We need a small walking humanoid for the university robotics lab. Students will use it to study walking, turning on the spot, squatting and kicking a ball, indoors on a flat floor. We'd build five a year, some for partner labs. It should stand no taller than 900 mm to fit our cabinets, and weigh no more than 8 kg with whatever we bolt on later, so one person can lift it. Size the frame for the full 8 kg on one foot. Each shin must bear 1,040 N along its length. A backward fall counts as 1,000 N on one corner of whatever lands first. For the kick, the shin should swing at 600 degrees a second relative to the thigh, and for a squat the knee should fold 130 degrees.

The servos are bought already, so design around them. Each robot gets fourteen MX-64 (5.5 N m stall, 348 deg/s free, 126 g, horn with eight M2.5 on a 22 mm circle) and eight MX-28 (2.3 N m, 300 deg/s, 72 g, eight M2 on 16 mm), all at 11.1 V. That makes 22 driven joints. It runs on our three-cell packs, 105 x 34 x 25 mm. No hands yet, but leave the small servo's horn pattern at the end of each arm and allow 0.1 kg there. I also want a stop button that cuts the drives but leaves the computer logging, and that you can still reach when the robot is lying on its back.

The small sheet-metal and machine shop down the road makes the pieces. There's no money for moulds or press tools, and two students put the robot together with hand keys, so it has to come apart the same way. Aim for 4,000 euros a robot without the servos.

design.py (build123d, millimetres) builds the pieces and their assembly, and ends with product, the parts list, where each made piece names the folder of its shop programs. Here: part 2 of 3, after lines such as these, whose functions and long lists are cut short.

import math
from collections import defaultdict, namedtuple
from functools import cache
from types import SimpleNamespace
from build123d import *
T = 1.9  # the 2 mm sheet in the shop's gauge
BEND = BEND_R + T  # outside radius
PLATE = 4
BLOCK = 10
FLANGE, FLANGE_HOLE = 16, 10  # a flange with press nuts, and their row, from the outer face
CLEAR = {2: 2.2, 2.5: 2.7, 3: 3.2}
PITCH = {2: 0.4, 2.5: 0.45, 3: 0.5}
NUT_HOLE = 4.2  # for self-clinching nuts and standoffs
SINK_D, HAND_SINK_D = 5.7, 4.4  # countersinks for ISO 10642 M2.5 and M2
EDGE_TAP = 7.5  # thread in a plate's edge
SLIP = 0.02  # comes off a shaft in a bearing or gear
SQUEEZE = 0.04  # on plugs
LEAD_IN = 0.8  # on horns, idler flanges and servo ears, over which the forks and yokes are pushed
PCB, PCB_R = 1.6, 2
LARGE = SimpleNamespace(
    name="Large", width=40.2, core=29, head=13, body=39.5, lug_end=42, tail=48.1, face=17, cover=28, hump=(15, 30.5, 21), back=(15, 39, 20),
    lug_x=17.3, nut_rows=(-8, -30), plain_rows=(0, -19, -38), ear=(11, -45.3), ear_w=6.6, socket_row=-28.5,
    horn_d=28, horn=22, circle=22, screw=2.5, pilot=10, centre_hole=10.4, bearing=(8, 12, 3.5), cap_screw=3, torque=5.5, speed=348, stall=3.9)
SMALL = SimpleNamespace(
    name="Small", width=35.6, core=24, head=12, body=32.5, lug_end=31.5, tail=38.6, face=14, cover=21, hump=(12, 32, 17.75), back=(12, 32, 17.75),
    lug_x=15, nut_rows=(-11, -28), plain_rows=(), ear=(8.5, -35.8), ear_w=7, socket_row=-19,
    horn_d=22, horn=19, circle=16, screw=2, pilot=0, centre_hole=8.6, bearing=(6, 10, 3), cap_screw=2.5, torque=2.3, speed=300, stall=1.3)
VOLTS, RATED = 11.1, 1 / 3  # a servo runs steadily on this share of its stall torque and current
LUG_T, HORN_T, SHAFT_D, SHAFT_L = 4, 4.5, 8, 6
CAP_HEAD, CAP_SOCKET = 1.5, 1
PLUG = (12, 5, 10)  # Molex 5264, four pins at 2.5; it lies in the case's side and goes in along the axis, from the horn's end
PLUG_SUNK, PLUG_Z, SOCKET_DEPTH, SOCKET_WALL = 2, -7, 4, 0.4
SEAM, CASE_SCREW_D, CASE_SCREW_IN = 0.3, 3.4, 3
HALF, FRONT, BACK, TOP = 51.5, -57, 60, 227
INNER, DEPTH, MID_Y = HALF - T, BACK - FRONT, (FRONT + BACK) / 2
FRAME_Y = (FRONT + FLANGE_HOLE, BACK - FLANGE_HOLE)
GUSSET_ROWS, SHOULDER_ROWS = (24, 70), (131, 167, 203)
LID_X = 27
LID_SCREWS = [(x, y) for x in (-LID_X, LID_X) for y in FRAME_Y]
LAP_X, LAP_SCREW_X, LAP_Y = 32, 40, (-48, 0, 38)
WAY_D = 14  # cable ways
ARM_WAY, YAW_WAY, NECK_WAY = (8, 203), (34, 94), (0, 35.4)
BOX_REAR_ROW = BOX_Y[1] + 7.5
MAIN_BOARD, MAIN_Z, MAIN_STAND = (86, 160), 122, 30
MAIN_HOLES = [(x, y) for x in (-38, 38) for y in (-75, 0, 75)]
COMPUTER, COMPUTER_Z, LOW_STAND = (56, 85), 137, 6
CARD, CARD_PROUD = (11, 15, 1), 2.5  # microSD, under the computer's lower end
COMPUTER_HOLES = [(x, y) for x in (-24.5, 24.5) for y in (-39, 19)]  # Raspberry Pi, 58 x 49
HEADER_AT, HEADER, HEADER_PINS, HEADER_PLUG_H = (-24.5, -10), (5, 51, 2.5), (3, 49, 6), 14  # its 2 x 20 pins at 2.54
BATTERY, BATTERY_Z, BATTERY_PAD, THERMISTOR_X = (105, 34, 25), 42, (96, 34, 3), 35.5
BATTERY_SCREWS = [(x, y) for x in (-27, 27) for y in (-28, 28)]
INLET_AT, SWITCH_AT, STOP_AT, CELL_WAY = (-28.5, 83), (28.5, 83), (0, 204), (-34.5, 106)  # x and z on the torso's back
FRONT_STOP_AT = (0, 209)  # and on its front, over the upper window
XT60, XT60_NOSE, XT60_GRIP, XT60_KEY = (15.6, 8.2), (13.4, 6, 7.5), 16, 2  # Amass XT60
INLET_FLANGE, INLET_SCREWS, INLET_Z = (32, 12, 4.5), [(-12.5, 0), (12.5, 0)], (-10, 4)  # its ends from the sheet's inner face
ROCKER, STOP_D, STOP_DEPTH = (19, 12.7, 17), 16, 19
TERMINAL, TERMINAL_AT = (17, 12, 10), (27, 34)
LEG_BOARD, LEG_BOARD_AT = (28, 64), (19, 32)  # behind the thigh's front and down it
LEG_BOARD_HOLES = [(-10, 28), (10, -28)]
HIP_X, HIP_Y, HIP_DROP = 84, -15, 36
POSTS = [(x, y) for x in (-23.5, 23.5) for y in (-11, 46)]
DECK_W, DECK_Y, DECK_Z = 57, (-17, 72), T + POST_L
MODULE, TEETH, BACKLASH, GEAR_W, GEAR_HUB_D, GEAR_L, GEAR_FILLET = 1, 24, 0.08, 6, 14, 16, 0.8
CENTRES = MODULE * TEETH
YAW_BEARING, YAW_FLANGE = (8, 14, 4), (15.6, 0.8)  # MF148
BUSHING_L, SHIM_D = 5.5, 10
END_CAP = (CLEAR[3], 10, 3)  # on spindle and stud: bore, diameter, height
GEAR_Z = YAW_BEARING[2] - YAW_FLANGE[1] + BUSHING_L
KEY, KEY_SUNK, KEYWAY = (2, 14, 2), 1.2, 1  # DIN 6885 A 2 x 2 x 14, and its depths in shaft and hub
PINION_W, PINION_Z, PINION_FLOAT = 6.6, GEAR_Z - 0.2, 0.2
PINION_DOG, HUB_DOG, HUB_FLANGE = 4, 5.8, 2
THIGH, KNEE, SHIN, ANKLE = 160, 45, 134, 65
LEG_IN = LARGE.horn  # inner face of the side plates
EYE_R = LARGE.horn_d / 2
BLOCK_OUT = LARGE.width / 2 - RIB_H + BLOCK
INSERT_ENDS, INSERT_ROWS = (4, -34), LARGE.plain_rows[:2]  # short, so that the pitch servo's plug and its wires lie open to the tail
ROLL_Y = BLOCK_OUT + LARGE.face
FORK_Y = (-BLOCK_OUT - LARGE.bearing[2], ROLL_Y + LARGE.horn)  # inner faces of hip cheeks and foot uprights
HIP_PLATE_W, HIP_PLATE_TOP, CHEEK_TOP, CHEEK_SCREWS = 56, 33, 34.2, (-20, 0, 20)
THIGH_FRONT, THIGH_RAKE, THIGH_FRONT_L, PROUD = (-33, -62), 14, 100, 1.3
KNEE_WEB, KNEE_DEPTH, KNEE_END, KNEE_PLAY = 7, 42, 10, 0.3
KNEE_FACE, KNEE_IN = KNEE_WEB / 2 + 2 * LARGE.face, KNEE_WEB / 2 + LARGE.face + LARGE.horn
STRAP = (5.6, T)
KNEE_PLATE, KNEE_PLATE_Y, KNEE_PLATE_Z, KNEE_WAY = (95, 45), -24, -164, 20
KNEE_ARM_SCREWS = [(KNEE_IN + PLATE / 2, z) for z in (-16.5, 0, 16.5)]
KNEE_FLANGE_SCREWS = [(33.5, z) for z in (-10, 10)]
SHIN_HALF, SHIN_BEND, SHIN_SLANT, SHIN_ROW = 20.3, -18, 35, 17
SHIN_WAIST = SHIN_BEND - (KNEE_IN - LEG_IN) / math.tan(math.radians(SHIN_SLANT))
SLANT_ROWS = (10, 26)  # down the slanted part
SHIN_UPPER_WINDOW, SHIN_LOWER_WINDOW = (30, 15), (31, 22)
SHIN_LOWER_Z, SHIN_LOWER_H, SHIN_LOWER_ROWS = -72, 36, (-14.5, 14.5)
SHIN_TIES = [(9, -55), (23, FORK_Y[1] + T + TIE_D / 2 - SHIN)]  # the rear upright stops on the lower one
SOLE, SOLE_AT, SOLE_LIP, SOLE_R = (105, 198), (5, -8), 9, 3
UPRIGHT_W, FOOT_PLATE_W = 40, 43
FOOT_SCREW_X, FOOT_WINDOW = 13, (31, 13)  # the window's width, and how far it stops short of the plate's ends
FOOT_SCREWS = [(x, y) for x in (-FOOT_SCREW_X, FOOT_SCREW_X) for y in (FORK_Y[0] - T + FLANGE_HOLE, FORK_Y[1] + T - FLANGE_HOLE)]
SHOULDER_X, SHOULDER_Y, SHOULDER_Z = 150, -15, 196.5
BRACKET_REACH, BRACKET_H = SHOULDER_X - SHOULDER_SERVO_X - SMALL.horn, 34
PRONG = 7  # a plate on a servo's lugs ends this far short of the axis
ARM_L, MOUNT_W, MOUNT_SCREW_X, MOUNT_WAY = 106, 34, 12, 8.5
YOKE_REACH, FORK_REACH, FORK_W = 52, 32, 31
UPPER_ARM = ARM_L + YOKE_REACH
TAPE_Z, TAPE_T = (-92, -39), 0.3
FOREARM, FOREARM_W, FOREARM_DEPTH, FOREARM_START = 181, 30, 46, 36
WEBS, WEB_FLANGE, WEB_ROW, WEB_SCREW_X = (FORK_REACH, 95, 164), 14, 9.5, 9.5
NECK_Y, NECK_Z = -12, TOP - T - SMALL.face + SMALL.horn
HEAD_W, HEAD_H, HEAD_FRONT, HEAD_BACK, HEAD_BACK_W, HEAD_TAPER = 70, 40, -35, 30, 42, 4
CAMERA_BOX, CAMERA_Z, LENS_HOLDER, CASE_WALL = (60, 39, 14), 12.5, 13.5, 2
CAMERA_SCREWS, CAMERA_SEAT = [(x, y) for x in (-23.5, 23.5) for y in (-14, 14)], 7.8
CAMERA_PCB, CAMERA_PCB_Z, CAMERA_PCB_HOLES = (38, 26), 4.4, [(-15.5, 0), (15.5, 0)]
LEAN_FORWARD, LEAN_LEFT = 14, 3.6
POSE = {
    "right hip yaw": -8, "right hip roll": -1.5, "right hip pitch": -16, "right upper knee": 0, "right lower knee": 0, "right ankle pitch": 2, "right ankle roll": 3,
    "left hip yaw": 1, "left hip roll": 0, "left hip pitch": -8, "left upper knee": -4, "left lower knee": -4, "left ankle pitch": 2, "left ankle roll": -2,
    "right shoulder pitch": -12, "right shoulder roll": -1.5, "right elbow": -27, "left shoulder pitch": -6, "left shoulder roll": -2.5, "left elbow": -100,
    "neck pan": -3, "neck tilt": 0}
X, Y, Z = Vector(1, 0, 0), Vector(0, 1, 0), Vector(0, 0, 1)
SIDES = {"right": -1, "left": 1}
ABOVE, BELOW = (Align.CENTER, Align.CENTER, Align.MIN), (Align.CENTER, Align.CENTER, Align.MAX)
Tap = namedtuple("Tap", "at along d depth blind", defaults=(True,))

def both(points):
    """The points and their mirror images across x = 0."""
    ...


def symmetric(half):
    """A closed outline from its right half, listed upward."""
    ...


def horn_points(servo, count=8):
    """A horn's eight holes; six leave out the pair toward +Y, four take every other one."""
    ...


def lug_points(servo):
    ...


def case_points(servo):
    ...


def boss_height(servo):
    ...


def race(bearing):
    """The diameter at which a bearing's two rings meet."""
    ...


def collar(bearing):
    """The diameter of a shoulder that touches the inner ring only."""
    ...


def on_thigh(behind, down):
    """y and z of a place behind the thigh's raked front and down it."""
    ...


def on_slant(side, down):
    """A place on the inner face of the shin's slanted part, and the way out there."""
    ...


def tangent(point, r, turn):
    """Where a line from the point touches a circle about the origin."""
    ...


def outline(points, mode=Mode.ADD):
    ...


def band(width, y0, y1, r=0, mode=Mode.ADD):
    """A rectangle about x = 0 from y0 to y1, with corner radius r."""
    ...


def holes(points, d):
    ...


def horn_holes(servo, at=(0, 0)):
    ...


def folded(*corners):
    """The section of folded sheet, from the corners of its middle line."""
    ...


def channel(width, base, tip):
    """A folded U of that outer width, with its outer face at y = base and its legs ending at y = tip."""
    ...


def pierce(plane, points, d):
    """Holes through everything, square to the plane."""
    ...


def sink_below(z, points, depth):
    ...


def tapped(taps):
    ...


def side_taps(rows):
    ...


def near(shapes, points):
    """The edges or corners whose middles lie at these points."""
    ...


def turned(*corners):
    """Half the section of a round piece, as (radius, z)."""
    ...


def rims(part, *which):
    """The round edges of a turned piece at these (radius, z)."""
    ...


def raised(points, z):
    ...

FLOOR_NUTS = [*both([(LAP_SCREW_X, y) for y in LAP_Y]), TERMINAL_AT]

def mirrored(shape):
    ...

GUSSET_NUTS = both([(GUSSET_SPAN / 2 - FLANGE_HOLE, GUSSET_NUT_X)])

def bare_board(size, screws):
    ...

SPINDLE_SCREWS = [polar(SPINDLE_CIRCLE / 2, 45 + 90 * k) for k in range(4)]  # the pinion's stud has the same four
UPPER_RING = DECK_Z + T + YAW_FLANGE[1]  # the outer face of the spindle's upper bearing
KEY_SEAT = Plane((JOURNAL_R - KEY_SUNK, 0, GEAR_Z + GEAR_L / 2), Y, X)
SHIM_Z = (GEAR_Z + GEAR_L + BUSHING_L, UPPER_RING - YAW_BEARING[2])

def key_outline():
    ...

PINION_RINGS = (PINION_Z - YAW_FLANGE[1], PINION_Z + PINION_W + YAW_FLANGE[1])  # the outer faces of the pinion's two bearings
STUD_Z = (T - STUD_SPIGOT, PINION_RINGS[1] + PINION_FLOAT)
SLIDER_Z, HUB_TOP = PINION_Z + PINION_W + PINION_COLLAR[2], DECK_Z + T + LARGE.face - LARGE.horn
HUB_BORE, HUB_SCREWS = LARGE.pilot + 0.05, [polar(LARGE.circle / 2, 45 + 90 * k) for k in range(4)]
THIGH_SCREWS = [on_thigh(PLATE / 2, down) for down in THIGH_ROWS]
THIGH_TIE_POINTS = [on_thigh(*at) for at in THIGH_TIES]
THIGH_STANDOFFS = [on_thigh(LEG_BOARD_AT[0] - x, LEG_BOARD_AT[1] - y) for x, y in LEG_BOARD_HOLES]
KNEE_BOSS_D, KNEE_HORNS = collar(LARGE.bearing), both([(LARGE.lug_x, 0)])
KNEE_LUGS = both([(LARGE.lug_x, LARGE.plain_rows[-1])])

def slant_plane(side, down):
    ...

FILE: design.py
SHIN_UPPER_TAPS = [Tap((*at, -PLATE / 2), (-out[0], -out[1], 0), 2.5, EDGE_TAP) for s in (1, -1) for at, out in (on_slant(s, down) for down in SLANT_ROWS)]


def make_shin_upper_plate():
    slant = (KNEE_IN - LEG_IN) / math.sin(math.radians(SHIN_SLANT))
    with BuildPart() as plate:
        with BuildSketch() as shape:
            outline(symmetric([on_slant(1, slant)[0], on_slant(1, 0)[0]]))
            fillet(shape.vertices(), 1)
            with Locations((0, (SHIN_BEND + SHIN_WAIST) / 2)):
                RectangleRounded(*SHIN_UPPER_WINDOW, 3, mode=Mode.SUBTRACT)
        extrude(amount=-PLATE)
        tapped(SHIN_UPPER_TAPS)
    return plate.part


SHIN_LOWER_TAPS = side_taps(SHIN_LOWER_ROWS)


def make_shin_lower_plate():
    with BuildPart() as plate:
        with BuildSketch():
            Rectangle(2 * LEG_IN, SHIN_LOWER_H)
            RectangleRounded(*SHIN_LOWER_WINDOW, 4, mode=Mode.SUBTRACT)
        extrude(amount=-PLATE)
        tapped(SHIN_LOWER_TAPS)
    return plate.part


UPRIGHT_H = ANKLE - T - PLATE
UPRIGHT_NUTS = both([(FOOT_SCREW_X, T - FLANGE_HOLE)])


def make_foot_upright():
    """z = 0 lies on the horn; the flange folds in under the ankle block."""
    corner = (UPRIGHT_W / 2, BEND - UPRIGHT_H)
    with BuildPart() as upright:
        extrude(Plane.YZ * folded((EYE_R + 1, T / 2), (T / 2 - UPRIGHT_H, T / 2), (T / 2 - UPRIGHT_H, T - FLANGE)), UPRIGHT_W, both=True)
        with BuildSketch():
            outline(symmetric([(corner[0], -ANKLE), corner, tangent(corner, EYE_R, 1)]))
            Circle(EYE_R)
            horn_holes(LARGE)
        extrude(amount=FLANGE, both=True, mode=Mode.INTERSECT)
        pierce(Plane.XZ.offset(UPRIGHT_H), UPRIGHT_NUTS, NUT_HOLE)
    return upright.part


def make_foot_plate():
    with BuildPart() as plate:
        with BuildSketch():
            band(FOOT_PLATE_W, *FORK_Y, 3)
            band(FOOT_WINDOW[0], FORK_Y[0] + FOOT_WINDOW[1], FORK_Y[1] - FOOT_WINDOW[1], 5, Mode.SUBTRACT)  # lightening window
            holes(FOOT_SCREWS, CLEAR[2.5])
        extrude(amount=-PLATE)
    return plate.part


@cache
def make_left_sole():
    """A shallow channel: both long edges are folded up."""
    with BuildPart() as sole:
        extrude(Pos(*SOLE_AT) * (Plane.XZ * channel(SOLE[0], 0, SOLE_LIP)), SOLE[1] / 2, both=True)
        fillet(sole.edges().filter_by(Axis.X).group_by(Axis.Z)[-1], SOLE_R)
        with BuildSketch():  # lightening window inside the foot plate's
            band(FOOT_WINDOW[0] - 2, FORK_Y[0] + FOOT_WINDOW[1] + 3, FORK_Y[1] - FOOT_WINDOW[1] - 3, 5)
        extrude(amount=T, mode=Mode.SUBTRACT)
        sink_below(0, FOOT_SCREWS, T)
    return sole.part


def make_right_sole():
    return mirrored(make_left_sole())


# ================================================================ arms, neck and head
def horn_fork(reach, width, nose):
    """A U over a small servo's horn and idler, along X; its web, at z = -reach, has the horn's pattern too."""
    r = SMALL.horn_d / 2
    with BuildPart() as fork:
        extrude(Plane.XZ * channel(2 * (SMALL.horn + T), -reach, r + 1), width, both=True)
        with BuildSketch(Plane.YZ) as shape:
            outline(symmetric([(width / 2, -reach), *nose]))
            fillet([v for v in shape.vertices() if abs(abs(v.X) - width / 2) < 0.01 and v.Y > 1 - reach], 3)
            Circle(r)
            horn_holes(SMALL)
        extrude(amount=width, both=True, mode=Mode.INTERSECT)
        pierce(Plane.XY, horn_points(SMALL), CLEAR[2])
        pierce(Plane.XY, [(0, 0)], SMALL.centre_hole)
    return fork.part


def make_shoulder_bracket():
    return horn_fork(BRACKET_REACH, BRACKET_H, [(BRACKET_H / 2, 6)])


def make_fork():
    corner = (FORK_W / 2, -18)
    return horn_fork(FORK_REACH, FORK_W, [corner, tangent(corner, SMALL.horn_d / 2, 1)])


def lug_plate(length):
    """Two prongs on a small servo's lugs, and the plate that runs on past its tail."""
    with BuildSketch(mode=Mode.PRIVATE) as shape:
        band(SMALL.width, -PRONG, -length, 1.5)
        band(SMALL.horn_d + 1, 0, -SMALL.hump[1] - 0.5, 1, Mode.SUBTRACT)
        holes(case_points(SMALL), CLEAR[2.5])
    return shape.sketch


MOUNT_SCREWS = both([(MOUNT_SCREW_X, BLOCK / 2 - ARM_L)])


def make_upper_arm_plate():
    with BuildPart() as plate:
        extrude(lug_plate(ARM_L - 0.5), T)
        with BuildSketch():  # lightening window under the tape
            band(SMALL.width - 14, TAPE_Z[0] + 3, TAPE_Z[1] - 5, 5)
        extrude(amount=T, mode=Mode.SUBTRACT)
        pierce(Plane.XY, MOUNT_SCREWS, CLEAR[2.5])
    return plate.part


MOUNT_TAPS = [Tap((x, s * SMALL.face, -BLOCK / 2), (0, -s, 0), 2.5, EDGE_TAP) for s in (1, -1) for x, _ in MOUNT_SCREWS]
MOUNT_FACE_TAPS = [Tap((x, y, 0), (0, 0, -1), 2, 5.5) for x, y in horn_points(SMALL, 4)]


def make_elbow_mount():
    """Closes the upper arm; z = 0 is the face on which the yoke is screwed."""
    with BuildPart() as mount:
        with BuildSketch():
            RectangleRounded(MOUNT_W, 2 * SMALL.face, 1)
            holes([(0, 0)], MOUNT_WAY)  # cable way
        extrude(amount=-BLOCK)
        tapped(MOUNT_TAPS + MOUNT_FACE_TAPS)
    return mount.part


def make_servo_yoke():
    """Holds a small servo by its lugs, with the axis along X and the tail toward the base."""
    with BuildPart() as yoke:
        extrude(Plane.XZ * channel(2 * (SMALL.face + T), -YOKE_REACH, 0), SMALL.width, both=True)
        extrude(Plane.YZ * lug_plate(YOKE_REACH + 2), SMALL.width, both=True, mode=Mode.INTERSECT)
        pierce(Plane.XY, horn_points(SMALL), CLEAR[2])
        pierce(Plane.XY, [(0, 0)], SMALL.centre_hole)
    return yoke.part


FOREARM_SCREWS = both([(WEB_SCREW_X, -z - WEB_ROW) for z in WEBS])


def make_forearm_plate():
    with BuildPart() as plate:
        with BuildSketch():
            band(FOREARM_W, -FOREARM_START, -FOREARM, 3)
            holes(FOREARM_SCREWS, CLEAR[2])
            holes([(0, -z - WEB_ROW) for z in WEBS[1:]], CLEAR[3])
        extrude(amount=T)
    return plate.part


HAND_SCREWS = horn_points(SMALL)[1::2]


def make_forearm_web():
    with BuildPart() as web:
        extrude(Plane.YZ * channel(FOREARM_DEPTH - 2 * T, 0, -WEB_FLANGE), FOREARM_W / 2, both=True)
        pierce(Plane.XY, horn_points(SMALL), CLEAR[2])
        pierce(Plane.XY, [(0, 0)], SMALL.centre_hole)
        with Locations(*[(x, y, -T) for x, y in HAND_SCREWS]):
            Cone(HAND_SINK_D / 2, CLEAR[2] / 2, (HAND_SINK_D - CLEAR[2]) / 2, align=ABOVE, mode=Mode.SUBTRACT)
        pierce(Plane.XZ, both([(WEB_SCREW_X, -WEB_ROW)]) + [(0, -WEB_ROW)], CLEAR[2])
    return web.part


def make_head_plate():
    top = FORK_REACH + T
    with BuildPart() as plate:
        extrude(Plane.YZ * folded((HEAD_BACK, top - T / 2), (HEAD_FRONT + T / 2, top - T / 2), (HEAD_FRONT + T / 2, top - HEAD_H)), HEAD_W / 2, both=True)
        fillet(plate.edges().filter_by(Axis.Y).group_by(Axis.Z)[0], 2)
        with BuildSketch():
            for s in (1, -1):
                outline([(s * HEAD_W / 2, HEAD_TAPER), (s * HEAD_W / 2, HEAD_BACK), (s * HEAD_BACK_W / 2, HEAD_BACK)])
        extrude(amount=top, mode=Mode.SUBTRACT)
        pierce(Plane.XY, horn_points(SMALL), CLEAR[2])
        pierce(Plane.XZ, raised(CAMERA_SCREWS, CAMERA_Z), CLEAR[2])
    return plate.part


def make_camera_box():
    """z = 0 lies on the head plate."""
    w, h, d = CAMERA_BOX
    with BuildPart() as box:
        with BuildSketch():
            RectangleRounded(w, h, 4)
        extrude(amount=d)
        chamfer(box.edges().group_by(Axis.Z)[-1], 0.8)
        with BuildSketch():
            RectangleRounded(CAMERA_PCB[0] + 1, h - 2 * CASE_WALL, 2)
            RectangleRounded(w - 2 * CASE_WALL, 19, 2)
        extrude(amount=d - CASE_WALL, mode=Mode.SUBTRACT)
        with Locations(*[(x, y, CAMERA_PCB_Z + PCB) for x, y in CAMERA_PCB_HOLES]):
            Cylinder(2.8, d - CASE_WALL - CAMERA_PCB_Z - PCB, align=ABOVE)
        tapped([Tap((x, y, CAMERA_PCB_Z + PCB), (0, 0, 1), 2, 5) for x, y in CAMERA_PCB_HOLES])
        with BuildSketch():
            RectangleRounded(LENS_HOLDER + 0.6, LENS_HOLDER + 0.6, 1.2)
        extrude(amount=d, mode=Mode.SUBTRACT)
        pierce(Plane.XY, CAMERA_SCREWS, CLEAR[2] + 0.2)
        with Locations(*[(x, y, CAMERA_SEAT) for x, y in CAMERA_SCREWS]):
            Cylinder(2.3, d, align=ABOVE, mode=Mode.SUBTRACT)
        with Locations((0, h / 2)):  # the lead leaves at the top
            Box(6, 3 * CASE_WALL, 5, align=ABOVE, mode=Mode.SUBTRACT)
    return box.part


# ================================================================ bought parts
def case_screws(plane, points, depth):
    """Cross-recessed heads at the foot of their wells."""
    with Locations(plane), Locations(*points):
        Cylinder(CASE_SCREW_D / 2 + 0.3, depth, align=BELOW, mode=Mode.SUBTRACT)
        with Locations((0, 0, -0.4)):
            Cylinder(CASE_SCREW_D / 2, depth, align=BELOW)
            Box(2, 0.5, 0.7, align=BELOW, mode=Mode.SUBTRACT)
            Box(0.5, 2, 0.7, align=BELOW, mode=Mode.SUBTRACT)


def socket_x(servo):
    return servo.core / 2 - PLUG_SUNK + PLUG[1] / 2


def servo_case(s):
    inner, outer, seam = s.ear[0] - s.ear_w / 2, s.ear[0] + s.ear_w / 2, s.face - LUG_T - 1
    back, boss = Plane((0, 0, -s.face), -X, -Z), boss_height(s)
    with BuildPart() as case:
        with BuildSketch():
            band(s.core, s.head, -s.body)
        extrude(amount=s.face, both=True)
        with BuildSketch(Plane.XY.offset(-seam), Plane.XY.offset(seam)):  # seams between the middle and the two covers
            band(s.core, s.head, -s.body)
            band(s.core - 2 * SEAM, s.head - SEAM, SEAM - s.body, mode=Mode.SUBTRACT)
        extrude(amount=SEAM, both=True, mode=Mode.SUBTRACT)
        with BuildSketch(Plane.XY.offset(-s.face), Plane.XY.offset(s.face - LUG_T)):
            outline(symmetric([(inner, -s.body), (inner, -s.tail), (outer, -s.tail), (outer, -s.lug_end), (s.width / 2, -s.lug_end), (s.width / 2, s.head - 8), (s.core / 2, s.head)]))
            holes(case_points(s), 2.5)
            if s.plain_rows:
                holes(both([(s.lug_x, y) for y in s.plain_rows]), CLEAR[2.5])
        extrude(amount=LUG_T)
        chamfer(near(case.edges(), [(x, -s.tail, z) for x, _ in both([s.ear]) for z in (s.face, -s.face)]), LEAD_IN)
        for face, (start, end, height) in ((Plane.XY.offset(s.face), s.hump), (back, s.back)):
            with BuildSketch(face):
                band(s.cover, -start, -end, 2)
            extrude(amount=height - s.face)
            chamfer(case.faces().sort_by(Axis((0, 0, 0), face.z_dir))[-1].edges(), 0.5)
            case_screws(face.offset(height - s.face), both([(s.cover / 2 - CASE_SCREW_IN - 0.5, CASE_SCREW_IN + 0.5 - end)]), 1.6)
        case_screws(back, both([(s.core / 2 - CASE_SCREW_IN, s.head - CASE_SCREW_IN)]), 1.6)
        with Locations(back.offset(s.back[2] - s.face)), Locations((0, -s.back[0] - 7)):  # the label's recess
            Box(15, 6, SEAM, align=BELOW, mode=Mode.SUBTRACT)
        with Locations((0, s.head, s.face), (0, s.head, -s.face)):  # the ticks of the horn's middle position
            Box(1, 2 * SEAM, 2 * LUG_T - 1, mode=Mode.SUBTRACT)
        with Locations(back):
            Cylinder(s.bearing[1] / 2 + 2, SEAM, align=BELOW, mode=Mode.SUBTRACT)
            with Locations((0, 0, boss)):
                Cylinder(collar(s.bearing) / 2, boss + SEAM, align=BELOW)
                Cylinder(s.bearing[0] / 2 + SLIP, CAP_SOCKET, align=BELOW, mode=Mode.SUBTRACT)
                Cylinder(s.cap_screw / 2, 10, align=BELOW, mode=Mode.SUBTRACT)
        chamfer(rims(case, (collar(s.bearing) / 2, -s.face - boss)), 0.2)
        with Locations((0, 0, s.face)):
            Cylinder(SHAFT_D / 2 + SLIP, SHAFT_L, align=BELOW, mode=Mode.SUBTRACT)
        with Locations(*[(x, y, PLUG_Z) for x, y in both([(socket_x(s), s.socket_row)])]):  # two sockets, each at the end of a groove
            with Locations((0, 0, SOCKET_DEPTH)):
                Box(PLUG[1] + 2 * SOCKET_WALL, PLUG[0] + 2 * SOCKET_WALL, SOCKET_DEPTH + SOCKET_WALL, align=BELOW)
                Box(PLUG[1] + 0.2, PLUG[0] + 0.4, PLUG[2] + 0.5, align=ABOVE, mode=Mode.SUBTRACT)
            Box(PLUG[1] - SQUEEZE, PLUG[0] - SQUEEZE, SOCKET_DEPTH, align=ABOVE, mode=Mode.SUBTRACT)
    return case.part


def servo_horn(s):
    with BuildPart() as horn:
        with BuildSketch(Plane.XY.offset(s.horn)):
            Circle(s.horn_d / 2)
            holes(horn_points(s), s.screw)
        extrude(amount=-HORN_T)
        chamfer(rims(horn, (s.horn_d / 2, s.horn)), LEAD_IN)
        with Locations((0, 0, s.horn)):
            Cylinder(SHAFT_D / 2, s.horn - s.face + SHAFT_L, align=BELOW)
            if s.pilot:
                Cylinder(s.pilot / 2, 2, align=ABOVE)
                Cylinder(2.7, 3.8, align=ABOVE)  # the horn's own screw
    return horn.part


def female(d, start, end):
    return {"male": False, "d": d, "pitch": PITCH[d], "from": list(start), "to": list(end)}


def case_threads(s):  # the lugs' threads are captive steel nuts
    socket = -s.face - boss_height(s)
    lugs = [female(2.5, (x, y, way * s.face), (x, y, way * (s.face - LUG_T))) for x, y in case_points(s) for way in (1, -1)]
    return [*lugs, female(s.cap_screw, (0, 0, socket + CAP_SOCKET), (0, 0, socket + 10))]


def horn_threads(s):
    return [female(s.screw, (x, y, s.horn), (x, y, s.horn - HORN_T)) for x, y in horn_points(s)]


def ring(bore, d, z0, z1):
    with BuildPart() as part:
        revolve(turned((bore / 2, z0), (d / 2, z0), (d / 2, z1), (bore / 2, z1)), Axis.Z)
    return part.part


def inner_ring(bearing):
    with BuildPart() as part:
        add(ring(bearing[0], race(bearing) - 0.04, -bearing[2], 0))
        chamfer(rims(part, (bearing[0] / 2, 0), (bearing[0] / 2, -bearing[2])), 0.2)
    return part.part


def outer_ring(bearing, flange=None):
    with BuildPart() as part:
        add(ring(race(bearing), bearing[1], -bearing[2], 0))
        chamfer(rims(part, (bearing[1] / 2, -bearing[2])), 0.2)
        if flange:
            add(ring(race(bearing), flange[0], -flange[1], 0))
    return part.part


def button_screw(d, length):  # ISO 7380
    head, height, key = {2.5: (4.7, 1.4, 1.5), 3: (5.7, 1.65, 2)}[d]
    with BuildPart() as screw:
        revolve(turned((0, -length), (d / 2, -length), (d / 2, 0), (head / 2, 0), (0.47 * head, 0.4 * height), (0.24 * head, height), (0, height)), Axis.Z)
        with BuildSketch(Plane.XY.offset(height)):
            RegularPolygon(key / 2, 6, major_radius=False)
        extrude(amount=-0.75 * height, mode=Mode.SUBTRACT)
    return screw.part


def sunk_screw(length):  # ISO 10642 M2.5
    with BuildPart() as screw:
        revolve(turned((0, -length), (1.25, -length), (1.25, -1.55), (2.8, 0), (0, 0)), Axis.Z)
        with BuildSketch():
            RegularPolygon(0.75, 6, major_radius=False)
        extrude(amount=-1.1, mode=Mode.SUBTRACT)
    return screw.part


def socket_screw(length):  # ISO 4762 M2
    with BuildPart() as screw:
        revolve(turned((0, -length), (1, -length), (1, 0), (1.9, 0), (1.9, 2), (0, 2)), Axis.Z)
        with BuildSketch(Plane.XY.offset(2)):
            RegularPolygon(0.75, 6, major_radius=False)
        extrude(amount=-1, mode=Mode.SUBTRACT)
    return screw.part


def nut(d, flats, height):
    with BuildPart() as part:
        with BuildSketch():
            RegularPolygon(flats / 2, 6, major_radius=False)
            holes([(0, 0)], d)
        extrude(amount=height)
    return part.part


def press_nut():  # like the standoffs it is clinched: the sheet flows into a groove in its shank
    with BuildPart() as part:
        revolve(turned((1.25, -0.9), (NUT_HOLE / 2, -0.9), (NUT_HOLE / 2, 0), (3.15, 0), (3.15, 1.5), (1.25, 1.5)), Axis.Z)
    return part.part


def parallel_key():
    with BuildPart() as key:
        extrude(key_outline(), KEY[2])
        chamfer(key.faces().filter_by(Axis.Z).edges(), 0.2)
    return key.part


def servo_plug():
    with BuildPart() as plug:
        Box(*PLUG, align=ABOVE)
        with Locations((0, PLUG[1] / 2, 0)), GridLocations(7.5, 0, 2, 1):  # keying grooves
            Box(1, 1, PLUG[2], align=ABOVE, mode=Mode.SUBTRACT)
    return plug.part


def xt60_section(width, height, key=XT60_KEY):
    """Two cut corners key it."""
    with BuildSketch(mode=Mode.PRIVATE) as section:
        Rectangle(width, height)
        chamfer(section.vertices().group_by(Axis.X)[0], key)
    return section.sketch


def battery_inlet():  # z = 0 lies on the sheet's inner face
    (low, high), (width, height, depth) = INLET_Z, XT60_NOSE
    with BuildPart() as inlet:
        extrude(Pos(0, 0, low) * xt60_section(*XT60), high - low, dir=Z)
        with BuildSketch():
            RectangleRounded(*INLET_FLANGE[:2], 3)
            holes(INLET_SCREWS, 2.5)
        extrude(amount=-INLET_FLANGE[2])
        extrude(Pos(0, 0, high) * xt60_section(width - SQUEEZE, height - SQUEEZE), depth, dir=-Z, mode=Mode.SUBTRACT)
    return inlet.part


def battery_plug():
    with BuildPart() as plug:
        extrude(xt60_section(*XT60), XT60_GRIP, dir=Z)
        extrude(xt60_section(*XT60_NOSE[:2]), XT60_NOSE[2], dir=-Z)
        with Locations(*[(0, s * XT60[1] / 2, z) for s in (1, -1) for z in (4, 7, 10, 13)]):  # grooves for the fingers
            Box(9, 1, 1.2, mode=Mode.SUBTRACT)
    return plug.part


def header_plug():
    with BuildPart() as plug:
        Box(*HEADER[:2], HEADER_PLUG_H, align=ABOVE)
        Box(HEADER_PINS[0] - SQUEEZE, HEADER_PINS[1] - SQUEEZE, HEADER_PINS[2] + 1, align=ABOVE, mode=Mode.SUBTRACT)
    return plug.part


def power_switch():
    with BuildPart() as switch:
        Box(21, 15, 2, align=ABOVE)
        Box(*ROCKER[:2], 11, align=BELOW)
        Box(7.8, 4.8, ROCKER[2], align=BELOW)
        with BuildSketch(Plane.XZ):
            outline([(-8.3, 2), (8.3, 2), (8.3, 5.1), (-8.3, 3.1)])
        extrude(amount=5, both=True)
    return switch.part


def battery():
    with BuildPart() as pack:
        Box(*BATTERY, align=ABOVE)
        fillet(pack.edges().filter_by(Axis.X), 3)
    return pack.part


def computer():
    with BuildPart() as unit:
        add(bare_board(COMPUTER, COMPUTER_HOLES))
        for x, y, *size in ((-19, 35, 13, 17, 15), (-1, 35, 13, 17, 15), (17.5, 33, 16, 21, 13), (0, -12, 14, 14, 6), (*HEADER_AT, *HEADER)):
            with Locations((x, y, PCB)):  # USB, USB, Ethernet, processor with its heat sink, header
                Box(*size, align=ABOVE)
        with Locations((*HEADER_AT, PCB + HEADER[2])):
            Box(*HEADER_PINS, align=ABOVE)
        with Locations((0, (CARD[1] - COMPUTER[1]) / 2 - CARD_PROUD)):
            Box(*CARD, align=BELOW)
    return unit.part


def camera():
    front = CAMERA_BOX[2] - CAMERA_PCB_Z - 0.5
    with BuildPart() as unit:
        Box(*CAMERA_PCB, PCB, align=ABOVE)
        pierce(Plane.XY, CAMERA_PCB_HOLES, 2.4)
        with BuildSketch():
            RectangleRounded(LENS_HOLDER, LENS_HOLDER, 1)
        extrude(amount=front)
        with Locations((0, 0, front)):
            Cone(2.5, 5, 1.5, align=BELOW, mode=Mode.SUBTRACT)
    return unit.part


def stop_button():  # short-bodied, for a 16.2 panel hole
    with BuildPart() as button:
        revolve(turned((0, -STOP_DEPTH), (7, -STOP_DEPTH), (7, -10), (STOP_D / 2, -10), (STOP_D / 2, 0), (10, 0), (10, 4), (6, 4), (6, 9), (13, 9), (13, 14), (9, 17), (0, 18)), Axis.Z)
    return button.part


def grommet():  # split, so that it goes round a lead whose plug has passed the bare hole
    bore, neck, lip, half = WAY_D / 2 - 2, WAY_D / 2, WAY_D / 2 + 1.5, T / 2 + 1.5
    with BuildPart() as part:
        revolve(turned((bore, -half), (lip, -half), (lip, -T / 2), (neck, -T / 2), (neck, T / 2), (lip, T / 2), (lip, half), (bore, half)), Axis.Z)
        fillet(rims(part, *[(r, z) for r in (bore, lip) for z in (half, -half)]), 1)
        Box(0.4, WAY_D, 2 * half, align=(Align.CENTER, Align.MIN, Align.CENTER), mode=Mode.SUBTRACT)
    return part.part


def cable_bush():
    bore, r, grip = MOUNT_WAY / 2 - 1, MOUNT_WAY / 2 - 0.05, BLOCK + T + 0.2
    with BuildPart() as part:
        revolve(turned((bore, -grip - 1.5), (r - 0.3, -grip - 1.5), (r + 0.6, -grip), (r, -grip), (r, 0), (r + 1.5, 0), (r + 1.5, 1.5), (bore, 1.5)), Axis.Z)
        chamfer(rims(part, (bore, 1.5)), 0.5)
        with BuildSketch(Plane.XY.offset(-3)):
            Rectangle(2 * MOUNT_WAY, 1.2)
            Rectangle(1.2, 2 * MOUNT_WAY)
        extrude(amount=-grip, mode=Mode.SUBTRACT)
    return part.part


def foam_pad(size):  # squeezed by a quarter to a third
    with BuildPart() as pad:
        Box(*size, align=ABOVE)
    return pad.part


def thermistor():
    with BuildPart() as film:
        Box(25, 3.6, 0.5, align=BELOW)
    return film.part


def terminal_block():
    with BuildPart() as block:
        Box(*TERMINAL, align=ABOVE)
        pierce(Plane.XY, [(0, 0)], CLEAR[2.5])
        with Locations((0, 0, TERMINAL[2])):
            Cylinder(2.6, 2, align=BELOW, mode=Mode.SUBTRACT)
        pierce(Plane.XZ, both([(5.3, TERMINAL[2] / 2)]), 3.5)
    return block.part


def arm_tape():
    w, d = SMALL.width, 2 * (SMALL.face + T)
    with BuildPart() as tape:
        with BuildSketch(Plane.XY.offset(TAPE_Z[0])):
            RectangleRounded(w + 2 * TAPE_T, d + 2 * TAPE_T, TAPE_T)
            Rectangle(w, d, mode=Mode.SUBTRACT)
        extrude(amount=TAPE_Z[1] - TAPE_Z[0])
    return tape.part


# ================================================================ skeleton
Axle = namedtuple("Axle", "on moves at axis low high")
TOE_DOWN = 90
AXES = {"neck pan": Axle("torso", "neck", (0, NECK_Y, NECK_Z), Z, -90, 90), "neck tilt": Axle("neck", "head", (0, 0, YOKE_REACH), X, -45, 45)}

for hand, sign in SIDES.items():
    AXES |= {
        f"{hand} hip yaw": Axle("torso", f"{hand} hip fork", (sign * HIP_X, HIP_Y, -HIP_DROP), Z, -45, 45),
        f"{hand} hip roll": Axle(f"{hand} hip fork", f"{hand} hip", (0, 0, 0), Y, *sorted((15 * sign, -60 * sign))),
        f"{hand} hip pitch": Axle(f"{hand} hip", f"{hand} thigh", (0, 0, 0), X, -100, 30),
        f"{hand} upper knee": Axle(f"{hand} thigh", f"{hand} knee", (0, 0, -THIGH), X, -5, 90),
        f"{hand} lower knee": Axle(f"{hand} knee", f"{hand} shin", (0, 0, -KNEE), X, -5, 90),
        f"{hand} ankle pitch": Axle(f"{hand} shin", f"{hand} ankle", (0, 0, -SHIN), X, -88, TOE_DOWN),
        f"{hand} ankle roll": Axle(f"{hand} ankle", f"{hand} foot", (0, 0, 0), Y, -90, 90),
        f"{hand} shoulder pitch": Axle("torso", f"{hand} shoulder", (sign * SHOULDER_X, SHOULDER_Y, SHOULDER_Z), X, -150, 150),
        f"{hand} shoulder roll": Axle(f"{hand} shoulder", f"{hand} upper arm", (0, 0, 0), Y, *sorted((5 * sign, -100 * sign))),
        f"{hand} elbow": Axle(f"{hand} upper arm", f"{hand} forearm", (0, 0, -UPPER_ARM), X, -120, 0)}


def posed():
    """Each link's frame, with the lower sole on the floor."""
    frames = {"torso": Rot(0, LEAN_LEFT, 0) * Rot(LEAN_FORWARD, 0, 0)}
    for name, a in AXES.items():
        frames[a.moves] = frames[a.on] * Pos(a.at) * Rot(*(a.axis * POSE[name]))
    corners = [(SOLE_AT[0] + i * (SOLE[0] / 2 - BEND), SOLE_AT[1] + k * SOLE[1] / 2) for i in (1, -1) for k in (1, -1)]
    lowest = min((frames[f"{hand} foot"] * Pos(s * x, y, -ANKLE)).position.Z for hand, s in SIDES.items() for x, y in corners)
    return {body: Pos(0, 0, -lowest) * frame for body, frame in frames.items()}


FRAME = posed()

# ================================================================ assembly
PLACES, BODIES = defaultdict(list), {body: [] for body in FRAME}
JOINS, DRIVES, STOPS, COUPLES, PINION_JOINTS, CABLES = [], [], [], [], [], []
NAMED, SOCKETS = {}, {}  # copies that loads and tool points refer to; each servo plug's body and place
FLIP = Rot(0, 180, 0)


def facing(out, at=(0, 0, 0), up=None):
    """A place whose Z looks along out, and whose Y looks up (or aft, on a level face)."""
    up = up if up is not None else Y if abs(out.Z) > 0.5 else Z
    return Plane(at, up.cross(out), out).location


def along(place, way=Z):
    return [round(v, 6) for v in (place * Pos(way)).position - place.position]


def point(place, at=(0, 0, 0)):
    return [round(v, 3) for v in (place * Pos(at)).position]


def spread(face, points):
    return [face * Pos(*at) for at in points]


def copy_of(piece, body, place):
    PLACES[piece].append(place)
    name = f"{piece}-{len(PLACES[piece])}"
    BODIES.setdefault(body, []).append(name)
    return name


class Stage:
    """A sub-assembly, whose pieces are listed in the order in which they are fitted."""

    def __init__(self, name):
        self.name, self.steps = name, []

    def step(self, names, way, travel):
        first = not any("put" in step for step in self.steps)
        self.steps.append({"put": names} if first else {"put": names, "from": way, "travel": travel})
        return names

    def put(self, piece, body, place, way=Z, travel=60):
        """One piece, which comes from way in its own frame."""
        return self.several(piece, body, [place], way, travel)[0]

    def several(self, piece, body, places, way=Z, travel=14):
        return self.step([copy_of(piece, body, place) for place in places], along(places[0], way), travel)

    def tuck(self, piece, body, place, *moves):
        """One piece that comes round a corner; its moves are listed from its place outward, in its own frame."""
        name = copy_of(piece, body, place)
        self.steps.append({"put": [name], "path": [along(place, move) for move in moves]})
        return name

    def press(self, piece, body, places, into, way=Z, travel=8):
        JOINS.extend([name, into, "press"] for name in self.several(piece, body, places, way, travel))

    def snap(self, piece, body, places, *through, travel=16):
        JOINS.extend([name, wall, "snap"] for name in self.several(piece, body, places, travel=travel) for wall in through)

    def fit(self, other, way, travel=80):
        self.steps.append({"group": other.name, "steps": other.steps})
        self.step([f"@{other.name}"], way, travel)


class Servo:
    """The servo of one axis. seat is its place in the axis's frame; rides is true if the case is on the moving link."""

    def __init__(self, joint, kind, seat, rides=False):
        a = AXES[joint]
        ends = [(a.on, FRAME[a.on] * Pos(a.at) * seat), (a.moves, FRAME[a.moves] * seat)]
        (self.body, self.place), (self.horn_body, self.horn_place) = ends[::-1] if rides else ends
        self.joint, self.kind = joint, kind

    def plugged(self, *ways):
        """Case and horn, with a plug in each side that looks along one of ways, in the link's frame."""
        stage, s = Stage(f"{self.joint} servo"), self.kind
        unit = stage.step([copy_of(f"{s.name} servo", self.body, self.place), copy_of(f"{s.name} horn", self.horn_body, self.horn_place)], None, 0)
        DRIVES.append({"joint": self.joint, "by": unit, "rated": round(s.torque * RATED, 2), "peak": s.torque, "speed": s.speed, "brake": False})
        for k, way in enumerate(ways):
            side = X * round(Vector(along(self.place, X)).dot(Vector(along(FRAME[self.body], way))))
            socket = self.place * facing(Z, side * socket_x(s) + Y * s.socket_row + Z * PLUG_Z, side)
            plug = stage.tuck("Servo plug", self.body, socket, Z * (SOCKET_DEPTH + 0.2), Y * 10)
            JOINS.append([plug, unit[0], "press"])  # like the other plugs, a friction fit that is pulled by hand
            SOCKETS[self.joint, k] = (self.body, socket)
        return stage

    def idler_at(self, span):
        return FLIP * Pos(0, 0, (span or 2 * self.kind.horn) - self.kind.horn)

    def idler(self, stage, span=None):
        """Flange and bearing, span from the horn's face."""
        name, at = self.kind.name, self.idler_at(span)
        idler = Stage(f"{self.joint} idler")
        flange = idler.put(f"{name} idler flange", self.horn_body, self.horn_place * at)
        rings = [copy_of(f"{name} idler outer ring", self.horn_body, self.horn_place * at), copy_of(f"{name} idler inner ring", self.body, self.place * at)]
        idler.step(rings, along(self.place * at), 8)
        JOINS.append([rings[0], flange, "press"])  # a light fit: the flange's lip and the link's plate shut the ring in
        stage.fit(idler, along(self.place * at), 12)

    def cap(self, stage, span=None):
        at = self.place * self.idler_at(span)
        stage.put(f"{self.kind.name} idler cap", self.body, at, travel=10)
        stage.several(f"Screw M{self.kind.cap_screw}x12", self.body, [at * Pos(0, 0, CAP_HEAD)])


def horn_screws(stage, body, face, kind, count=4, grip=T, length=6):
    stage.several(f"Screw M{kind.screw}x{length}", body, spread(face * Pos(0, 0, grip), horn_points(kind, count)))


def bolts(stage, body, face, points):
    """M2 screws and nuts through two sheets; face lies on the heads' side."""
    stage.several("Screw M2x6", body, spread(face, points), travel=8)
    stage.several("Nut M2", body, [place * Pos(0, 0, -2 * T) * FLIP for place in spread(face, points)], travel=4)


def side_places(frame, s, x, points):
    """Screws that look out along s times X, at these (y, z)."""
    return [frame * facing(X * s, (s * x, y, z)) for y, z in points]


def lead_side(block):
    """Along X, the side on which a hip's or an ankle's leads leave: the inner one, or that of the leg board."""
    hand, where = block.split()
    return -SIDES[hand] if where == "hip" else 1


def servo_pair(hand, where):
    """A hip or ankle block: the pitch servo in front with its horn inward, the roll servo behind."""
    body, s = f"{hand} {where}", SIDES[hand]
    frame, stage = FRAME[body], Stage(f"{body} block")
    roll = Servo(f"{body} roll", LARGE, facing(Y, Y * ROLL_Y), rides=where == "hip")
    pitch = Servo(f"{body} pitch", LARGE, facing(X * -s), rides=where == "ankle")
    stage.fit(roll.plugged(X * lead_side(body)), None)
    stage.put("Servo insert", body, frame * facing(Y, Y * BLOCK_OUT), -Z, 20)
    stage.several("Sunk screw M2.5x8", body, spread(frame * facing(-Y, Y * LARGE.width / 2), lug_points(LARGE)))
    stage.fit(pitch.plugged(Y), along(frame, -Y), 20)
    for way in (1, -1):
        stage.several("Screw M2.5x10", body, side_places(frame, way, LARGE.face, [(LARGE.lug_x, z) for z in INSERT_ROWS]))
    stage.put("Bearing plate", body, frame * facing(-Y, Y * -BLOCK_OUT), travel=20)
    for way in (1, -1):
        stage.several("Screw M2.5x10", body, side_places(frame, way, LARGE.face, [(-LARGE.lug_x, z) for z in LARGE.plain_rows]))
    for servo, span in ((pitch, None), (roll, FORK_Y[1] - FORK_Y[0])):
        servo.idler(stage, span)
        servo.cap(stage, span)
    return stage


def knee_block(hand):
    """Each back lug's screw is laid in between the lugs and driven through the front lug's hole; those on the axes go through the spacer into the posts."""
    body, s = f"{hand} knee", SIDES[hand]
    stage, middle = Stage(f"{body} block"), KNEE_FACE - LARGE.face
    stage.put("Knee spacer", body, FRAME[body] * facing(X * -s, X * -s * KNEE_WEB / 2))
    upper = Servo(f"{hand} upper knee", LARGE, facing(X * -s, X * -s * middle), rides=True)
    lower = Servo(f"{hand} lower knee", LARGE, facing(X * s, X * s * middle, -Z))
    for servo in (upper, lower):
        face, half = servo.place * Pos(0, 0, LARGE.face), servo.plugged(-Y)
        half.put("Knee post", body, face * Pos(0, -KNEE), -Y, 20)
        half.several("Red knee strap" if hand == "left" else "Grey knee strap", body, spread(face, KNEE_HORNS))
        half.several("Screw M2.5x6", body, spread(face * Pos(0, 0, STRAP[1]), lug_points(LARGE) + raised(KNEE_HORNS, -KNEE)))
        stage.fit(half, along(face), 20)
    for servo in (upper, lower):
        for points, length in ((KNEE_HORNS, 16), (KNEE_LUGS, 10)):
            for x, y in points:
                stage.tuck(f"Screw M2.5x{length}", body, servo.place * Pos(x, y, LUG_T - LARGE.face), Z * (length + 1), X * x)
        servo.idler(stage, 2 * KNEE_IN)
        servo.cap(stage, 2 * KNEE_IN)
    return stage


def build_thigh(stage, hand):
    body = f"{hand} thigh"
    frame = FRAME[body]
    for s in (1, -1):
        stage.put("Knee arm", body, frame * facing(X, (s * (KNEE_IN + PLATE / 2) + PLATE / 2, 0, -THIGH)), Z * s, 15)
        horn_screws(stage, body, frame * facing(X * s, (s * KNEE_IN, 0, -THIGH)), LARGE, grip=PLATE, length=8)
    knee_plate = frame * facing(-Y, (0, KNEE_PLATE_Y - PLATE, KNEE_PLATE_Z))
    stage.put("Knee plate", body, knee_plate * Pos(0, 0, -PLATE) * FLIP, -Z, 20)

    def cross_screws(where, s):
        where.several("Screw M2.5x8", body, side_places(frame, s, LEG_IN + T, THIGH_SCREWS))
        where.several("Screw M3x8", body, side_places(frame, s, LEG_IN + T, THIGH_TIE_POINTS))

    def wing_screws(s):
        for screw, points in (("Screw M2.5x6", KNEE_FLANGE_SCREWS), ("Screw M2.5x12", KNEE_ARM_SCREWS)):
            stage.several(screw, body, spread(knee_plate, [(s * x, z, T) for x, z in points]))

    half = Stage(f"{body} half")
    side = half.put("Left thigh side", body, frame)
    half.press("Standoff short", body, [place * FLIP for place in side_places(frame, 1, LEG_IN + T, THIGH_STANDOFFS)], side, -Z)
    board = frame * facing(-X, (LEG_IN + T - LOW_STAND, *on_thigh(*LEG_BOARD_AT))) * Rot(0, 0, THIGH_RAKE)
    SOCKETS[f"{hand} leg board"] = (body, board)
    half.put("Leg board", body, board, travel=20)
    half.several("Screw M2.5x6", body, spread(board * Pos(0, 0, PCB), LEG_BOARD_HOLES))
    half.put("Thigh front", body, frame * Pos(0, *THIGH_FRONT) * Rot(90 - THIGH_RAKE, 0, 0), -X)
    half.several("Tie rod", body, [frame * facing(-X, (LEG_IN, y, z)) for y, z in THIGH_TIE_POINTS], travel=50)
    cross_screws(half, 1)
    stage.fit(half, along(frame, -Y))
    wing_screws(1)
    stage.fit(servo_pair(hand, "hip"), along(frame, -X))
    stage.put("Right thigh side", body, frame, -X)
    cross_screws(stage, -1)
    wing_screws(-1)
    for s in (1, -1):
        horn_screws(stage, body, frame * facing(X * s, X * s * LEG_IN), LARGE)


def build_shin(stage, hand):
    body = f"{hand} shin"
    frame, front = FRAME[body], -SHIN_ROW - PLATE / 2

    def cross_screws(where, s):
        where.several("Screw M2.5x8", body, [frame * slant_plane(s, down).location * Pos(-SHIN_ROW, 0, T) for down in SLANT_ROWS])
        where.several("Screw M2.5x8", body, side_places(frame, s, LEG_IN + T, [(-SHIN_ROW, SHIN_LOWER_Z + z) for z in SHIN_LOWER_ROWS]))
        where.several("Screw M3x8", body, side_places(frame, s, LEG_IN + T, SHIN_TIES))

    half = Stage(f"{body} half")
    NAMED[body] = half.put("Left shin side", body, frame)
    half.put("Shin upper plate", body, frame * facing(-Y, Y * front), -X)
    half.put("Shin lower plate", body, frame * facing(-Y, (0, front, SHIN_LOWER_Z)), -X)
    ties = half.several("Tie rod", body, [frame * facing(-X, (LEG_IN, y, z)) for y, z in SHIN_TIES], travel=50)
    cross_screws(half, 1)
    stage.fit(half, along(frame, X), 110)
    horn_screws(stage, body, frame * facing(X, X * KNEE_IN), LARGE)
    stage.fit(servo_pair(hand, "ankle"), along(frame, -X))
    stage.put("Right shin side", body, frame, -X)
    cross_screws(stage, -1)
    horn_screws(stage, body, frame * facing(-X, X * -KNEE_IN), LARGE)
    for s in (1, -1):
        horn_screws(stage, body, frame * facing(X * s, (s * LEG_IN, 0, -SHIN)), LARGE)
    return ties[1]


def roll_faces(frame):
    """The front idler's and the rear horn's face on a hip or ankle block."""
    return [frame * facing(way, Y * y) for way, y in zip((-Y, Y), FORK_Y)]


def build_foot(stage, hand, stop):
    body = f"{hand} foot"
    frame = FRAME[body]
    for face, end in zip(roll_faces(frame), ("front", "rear")):
        bracket = Stage(f"{body} {end} upright")
        upright = bracket.put("Foot upright", body, face)
        bracket.press("Press nut", body, [face * facing(Y, (x, T - UPRIGHT_H, z)) for x, z in UPRIGHT_NUTS], upright)
        stage.fit(bracket, along(face), 30)
        horn_screws(stage, body, face, LARGE, 6)
    STOPS.append({"joint": f"{hand} ankle pitch", "at": TOE_DOWN - POSE[f"{hand} ankle pitch"], "between": [upright, stop]})
    stage.put("Foot plate", body, frame * Pos(0, 0, -UPRIGHT_H), -Z, 20)
    NAMED[body] = stage.put(f"{hand.title()} sole", body, frame * Pos(0, 0, -ANKLE), -Z, 20)
    stage.several("Sunk screw M2.5x10", body, [frame * Pos(x, y, -ANKLE) * FLIP for x, y in FOOT_SCREWS])


def hip_cheek(stage, fork, face):
    stage.put("Hip cheek", fork, face, travel=20)
    horn_screws(stage, fork, face * Rot(0, 0, 180), LARGE, 6)


def hang_leg(stage, hand):
    """The leg comes with its rear cheek only, which is laid against the hip plate; the front cheek then closes the fork."""
    leg, fork = Stage(f"{hand} leg"), f"{hand} hip fork"
    front, rear = roll_faces(FRAME[fork])
    screws = [(x, HIP_PLATE_TOP - PLATE / 2, T) for x in CHEEK_SCREWS]
    leg.fit(knee_block(hand), None)
    build_thigh(leg, hand)
    build_foot(leg, hand, build_shin(leg, hand))
    hip_cheek(leg, fork, rear)
    stage.fit(leg, along(rear), 20)
    stage.several("Screw M2.5x8", fork, spread(rear, screws))
    hip_cheek(stage, fork, front)
    stage.several("Screw M2.5x8", fork, spread(front, screws))


def yaw_axis(hand):
    """The leg's axis at the pelvis's underside: as the pelvis has it, and as the leg has turned it."""
    return FRAME["torso"] * Pos(SIDES[hand] * HIP_X, HIP_Y), FRAME[f"{hand} hip fork"] * Pos(0, 0, HIP_DROP)


def yaw_bearing(stage, seat, outer, inner, at):
    """A flanged bearing; outer and inner are the body and the frame of each ring."""
    rings = stage.step([copy_of(f"Yaw {which} ring", body, frame * at) for which, (body, frame) in (("outer", outer), ("inner", inner))], along(outer[1] * at), 10)
    JOINS.append([rings[0], seat, "press"])  # a light fit: a collar on one side of each pair, and a cap on the other, keep the flanges at their seats


def end_screw(stage, body, face):
    stage.put("End cap", body, face, travel=10)
    stage.several("Screw M3x8", body, [face * Pos(0, 0, END_CAP[2])])


def fit_spindle(stage, hand):
    """It comes up through the lower bearing; the key is laid in from the side, and all else drops on from above."""
    fork, turning = f"{hand} hip fork", yaw_axis(hand)[1]
    hanger, keyed = Stage(f"{hand} hip hanger"), turning * Rot(0, 0, 90 - 90 * SIDES[hand])
    hanger.put("Hip plate", fork, FRAME[fork] * Pos(0, 0, HIP_PLATE_TOP))
    hanger.put("Yaw spindle", fork, keyed, travel=10)
    hanger.several("Sunk screw M2.5x5", fork, [FRAME[fork] * Pos(x, y, HIP_PLATE_TOP - PLATE) * FLIP for x, y in SPINDLE_SCREWS])
    stage.fit(hanger, along(turning, -Z), 50)
    stage.put("Yaw bushing", fork, turning * Pos(0, 0, GEAR_Z - BUSHING_L), travel=35)
    stage.put("Gear key", fork, keyed * KEY_SEAT.location, travel=30)
    gear = stage.put("Yaw gear", fork, keyed * Pos(0, 0, GEAR_Z), travel=35)
    stage.put("Yaw bushing", fork, turning * Pos(0, 0, GEAR_Z + GEAR_L), travel=35)
    stage.put("Yaw shim", fork, turning * Pos(0, 0, SHIM_Z[0]), travel=10)
    return gear


def build_hip_yaw(stage, hand):
    """The pinion runs on its stud. The deck is let down last with its servo, whose hub drops into the slider."""
    joint, fork, pinion = f"{hand} hip yaw", f"{hand} hip fork", f"{hand} yaw pinion"
    fixed, turning = yaw_axis(hand)
    stud = fixed * Pos(0, CENTRES)
    meshed = stud * Rot(0, 0, 180 / TEETH - POSE[joint])
    wheel, runner = fit_spindle(stage, hand), Stage(pinion)
    driver = runner.put("Yaw pinion", pinion, meshed * Pos(0, 0, PINION_Z))
    for at in (Pos(0, 0, PINION_RINGS[0]) * FLIP, Pos(0, 0, PINION_RINGS[1])):
        yaw_bearing(runner, driver, (pinion, meshed), ("torso", stud), at)
    stage.fit(runner, along(fixed), 35)
    end_screw(stage, "torso", stud * Pos(0, 0, STUD_Z[1]))
    stage.put("Yaw slider", pinion, meshed * Pos(0, 0, SLIDER_Z), travel=25)
    stage.put("Gear guard", "torso", fixed * Pos(0, 0, T), travel=90)

    deck, height = Stage(f"{hand} yaw drive"), DECK_Z + T + LARGE.face
    plate = deck.put("Pelvis deck", "torso", fixed * Pos(0, 0, DECK_Z))
    yaw_bearing(deck, plate, ("torso", fixed), (fork, turning), Pos(0, 0, UPPER_RING))
    servo = Servo(joint, LARGE, facing(-Z, (0, CENTRES, HIP_DROP + height), -Y))
    servo.horn_body, servo.horn_place = pinion, meshed * Pos(0, 0, height) * FLIP * Rot(0, 0, 22.5)
    motor, hub = servo.plugged(X * -SIDES[hand], X * SIDES[hand]), meshed * Pos(0, 0, HUB_TOP) * Rot(0, 0, 90)
    motor.put("Yaw hub", pinion, hub, -Z, 15)
    motor.several("Screw M2.5x6", pinion, spread(hub * Pos(0, 0, -HUB_FLANGE) * FLIP, HUB_SCREWS))
    deck.fit(motor, along(fixed), 25)
    deck.several("Screw M2.5x6", "torso", spread(servo.place * Pos(0, 0, LARGE.face + T), lug_points(LARGE)))
    stage.fit(deck, along(fixed), 90)
    stage.several("Sunk screw M2.5x8", "torso", spread(fixed * Pos(0, 0, DECK_Z + T), POSTS))
    end_screw(stage, fork, turning * Pos(0, 0, UPPER_RING))
    PINION_JOINTS.append({"name": pinion, "type": "hinge", "on": "torso", "moves": pinion, "at": point(stud, Z * (PINION_Z + PINION_W / 2)), "axis": along(stud)})
    COUPLES.append({"follows": pinion, "drive": joint, "ratio": -1, "between": [driver, wheel]})


def frame_with_nuts(piece, place):
    stage = Stage(piece.lower())
    frame = stage.put(piece, "torso", place)
    for s in (1, -1):
        stage.press("Press nut", "torso", [at * FLIP for at in side_places(place, s, INNER - T, [(FLANGE_HOLE, z) for z in GUSSET_ROWS + SHOULDER_ROWS])], frame)
    for way, z in ((Z, 3 * T), (-Z, TOP - 2 * T)):
        stage.press("Press nut", "torso", spread(place * facing(way, Z * z), both([(LID_X, FLANGE_HOLE)])), frame)
    return stage, frame


def on_back(at, out=0):
    """A place on the torso's back, at this x and z, that looks out of it."""
    return FRAME["torso"] * facing(Y, (at[0], BACK + out, at[1]))


def back_panel():
    """The torso's back, with the inlet, the switches, the computer and the main board."""
    torso = FRAME["torso"]
    stage, frame = frame_with_nuts("Torso back", torso * Pos(0, BACK) * Rot(0, 0, 180))
    NAMED["back"], inward = frame, torso * facing(-Y, Y * BACK)
    SOCKETS["main board"] = ("torso", inward * Pos(0, MAIN_Z, MAIN_STAND))
    stage.press("Press nut", "torso", spread(inward * Pos(0, BATTERY_Z, T), BATTERY_SCREWS), frame)
    stage.press("Standoff short", "torso", spread(inward * Pos(0, COMPUTER_Z), COMPUTER_HOLES), frame, -Z)
    stage.press("Standoff long", "torso", spread(inward * Pos(0, MAIN_Z), MAIN_HOLES), frame, -Z, MAIN_STAND + 5)
    stage.put("Stop button", "torso", on_back(STOP_AT), travel=25)
    stage.put("Stop button nut", "torso", on_back(STOP_AT, -T) * FLIP, travel=30)
    stage.snap("Power switch", "torso", [on_back(SWITCH_AT)], frame, travel=25)
    NAMED["inlet"] = stage.put("Battery inlet", "torso", on_back(INLET_AT, -T), -Z, 20)
    stage.several("Screw M2.5x6", "torso", spread(on_back(INLET_AT), INLET_SCREWS))
    seat = inward * Pos(0, COMPUTER_Z, LOW_STAND)
    unit = stage.put("Computer", "torso", seat, travel=30)
    stage.several("Screw M2.5x6", "torso", spread(seat * Pos(0, 0, PCB), COMPUTER_HOLES))
    stage.press("Header plug", "torso", [seat * Pos(*HEADER_AT, PCB + HEADER[2])], unit, travel=20)
    stage.put("Main board", "torso", SOCKETS["main board"][1], travel=30)
    stage.several("Screw M2.5x6", "torso", spread(SOCKETS["main board"][1] * Pos(0, 0, PCB), MAIN_HOLES))
    return stage


def build_torso(stage):
    torso = FRAME["torso"]
    floor = stage.put("Torso floor", "torso", torso * Pos(0, 0, T))
    stage.press("Press nut", "torso", spread(torso * Pos(0, 0, 2 * T), FLOOR_NUTS[:-1]), floor)
    stage.press("Press nut", "torso", [torso * Pos(*TERMINAL_AT, T) * FLIP], floor)
    stage.put("Terminal block", "torso", torso * Pos(*TERMINAL_AT, 2 * T), travel=15)
    stage.several("Screw M2.5x12", "torso", [torso * Pos(*TERMINAL_AT, 2 * T + TERMINAL[2] - 2)])
    for hand, s in SIDES.items():
        (fixed, turning), half = yaw_axis(hand), Stage(f"{hand} pelvis half")
        plate = half.put(f"{hand.title()} pelvis plate", "torso", fixed)
        yaw_bearing(half, plate, ("torso", fixed), (f"{hand} hip fork", turning), Pos(0, 0, -YAW_FLANGE[1]) * FLIP)
        half.put("Pinion stud", "torso", fixed * Pos(0, CENTRES), travel=10)
        half.several("Sunk screw M2.5x6", "torso", spread(fixed * Pos(0, CENTRES) * FLIP, SPINDLE_SCREWS))
        half.several("Pelvis post", "torso", spread(fixed * Pos(0, 0, T), POSTS))
        half.several("Sunk screw M2.5x8", "torso", spread(fixed * FLIP, POSTS))
        stage.fit(half, along(torso, -Z), 45)
        stage.several("Sunk screw M2.5x6", "torso", [torso * Pos(s * LAP_SCREW_X, y) * FLIP for y in LAP_Y])
    chest, stop = frame_with_nuts("Torso front", torso * Pos(0, FRONT))[0], torso * facing(-Y, (FRONT_STOP_AT[0], FRONT, FRONT_STOP_AT[1]))
    chest.put("Stop button", "torso", stop, travel=25)
    chest.put("Stop button nut", "torso", stop * Pos(0, 0, -T) * FLIP, travel=30)
    stage.fit(chest, along(torso), 30)
    stage.several("Screw M2.5x6", "torso", spread(torso * Pos(0, 0, T) * FLIP, LID_SCREWS[::2]))
    for hand, s in SIDES.items():
        wall = Stage(f"{hand} torso side")
        NAMED[f"{hand} side"] = side = wall.put("Torso side", "torso", torso * Pos(s * (HALF - T / 2), 0))
        wall.press("Press nut", "torso", [at * FLIP for at in side_places(torso, s, INNER, [(BOX_REAR_ROW, z) for z in SHOULDER_ROWS[::2]])], side)
        stage.fit(wall, along(torso, X * s), 3)
        stage.steps[-1] = {"put": stage.steps[-1]["put"], "path": [along(torso, X * s * 3), along(torso, Z * 40), along(torso, X * s * 70)]}
        brace, place = Stage(f"{hand} hip gusset"), torso * Pos(s * HALF, MID_Y) * Rot(0, 0, -90 * s)
        gusset = brace.put("Hip gusset", "torso", place)
        brace.press("Press nut", "torso", spread(place * Pos(0, 0, 2 * T), GUSSET_NUTS), gusset)
        stage.fit(brace, along(torso), 40)
        stage.several("Screw M2.5x8", "torso", side_places(torso, s, HALF + T, [(FRAME_Y[0], z) for z in GUSSET_ROWS]))
        stage.several("Sunk screw M2.5x6", "torso", spread(place * FLIP, GUSSET_NUTS))


def close_back(stage):
    """The back slides in last, with both boards, and the limbs' leads are then plugged in through the front windows. Unplugged there, they let it out again."""
    torso = FRAME["torso"]
    stage.fit(back_panel(), along(torso, Y), 60)
    for face in (torso * Pos(0, 0, T) * FLIP, torso * Pos(0, 0, TOP)):
        stage.several("Screw M2.5x6", "torso", spread(face, LID_SCREWS[1::2]))
    NAMED["guard"] = stage.put("Stop guard", "torso", torso, Y)
    for s in SIDES.values():
        stage.several("Screw M2.5x8", "torso", side_places(torso, s, HALF + T, [(FRAME_Y[1], z) for z in GUSSET_ROWS + SHOULDER_ROWS]))


def fit_grommets(stage):
    """They go in last, round the finished leads."""
    torso = FRAME["torso"]
    for hand, s in SIDES.items():
        stage.snap("Grommet", "torso", side_places(torso, s, HALF - T / 2, [ARM_WAY, YAW_WAY]), NAMED[f"{hand} side"], travel=8)
    stage.snap("Grommet", "torso", [torso * Pos(*NECK_WAY, TOP - T / 2)], NAMED["top"])
    stage.snap("Grommet", "torso", [on_back(CELL_WAY, -T / 2)], NAMED["back"])
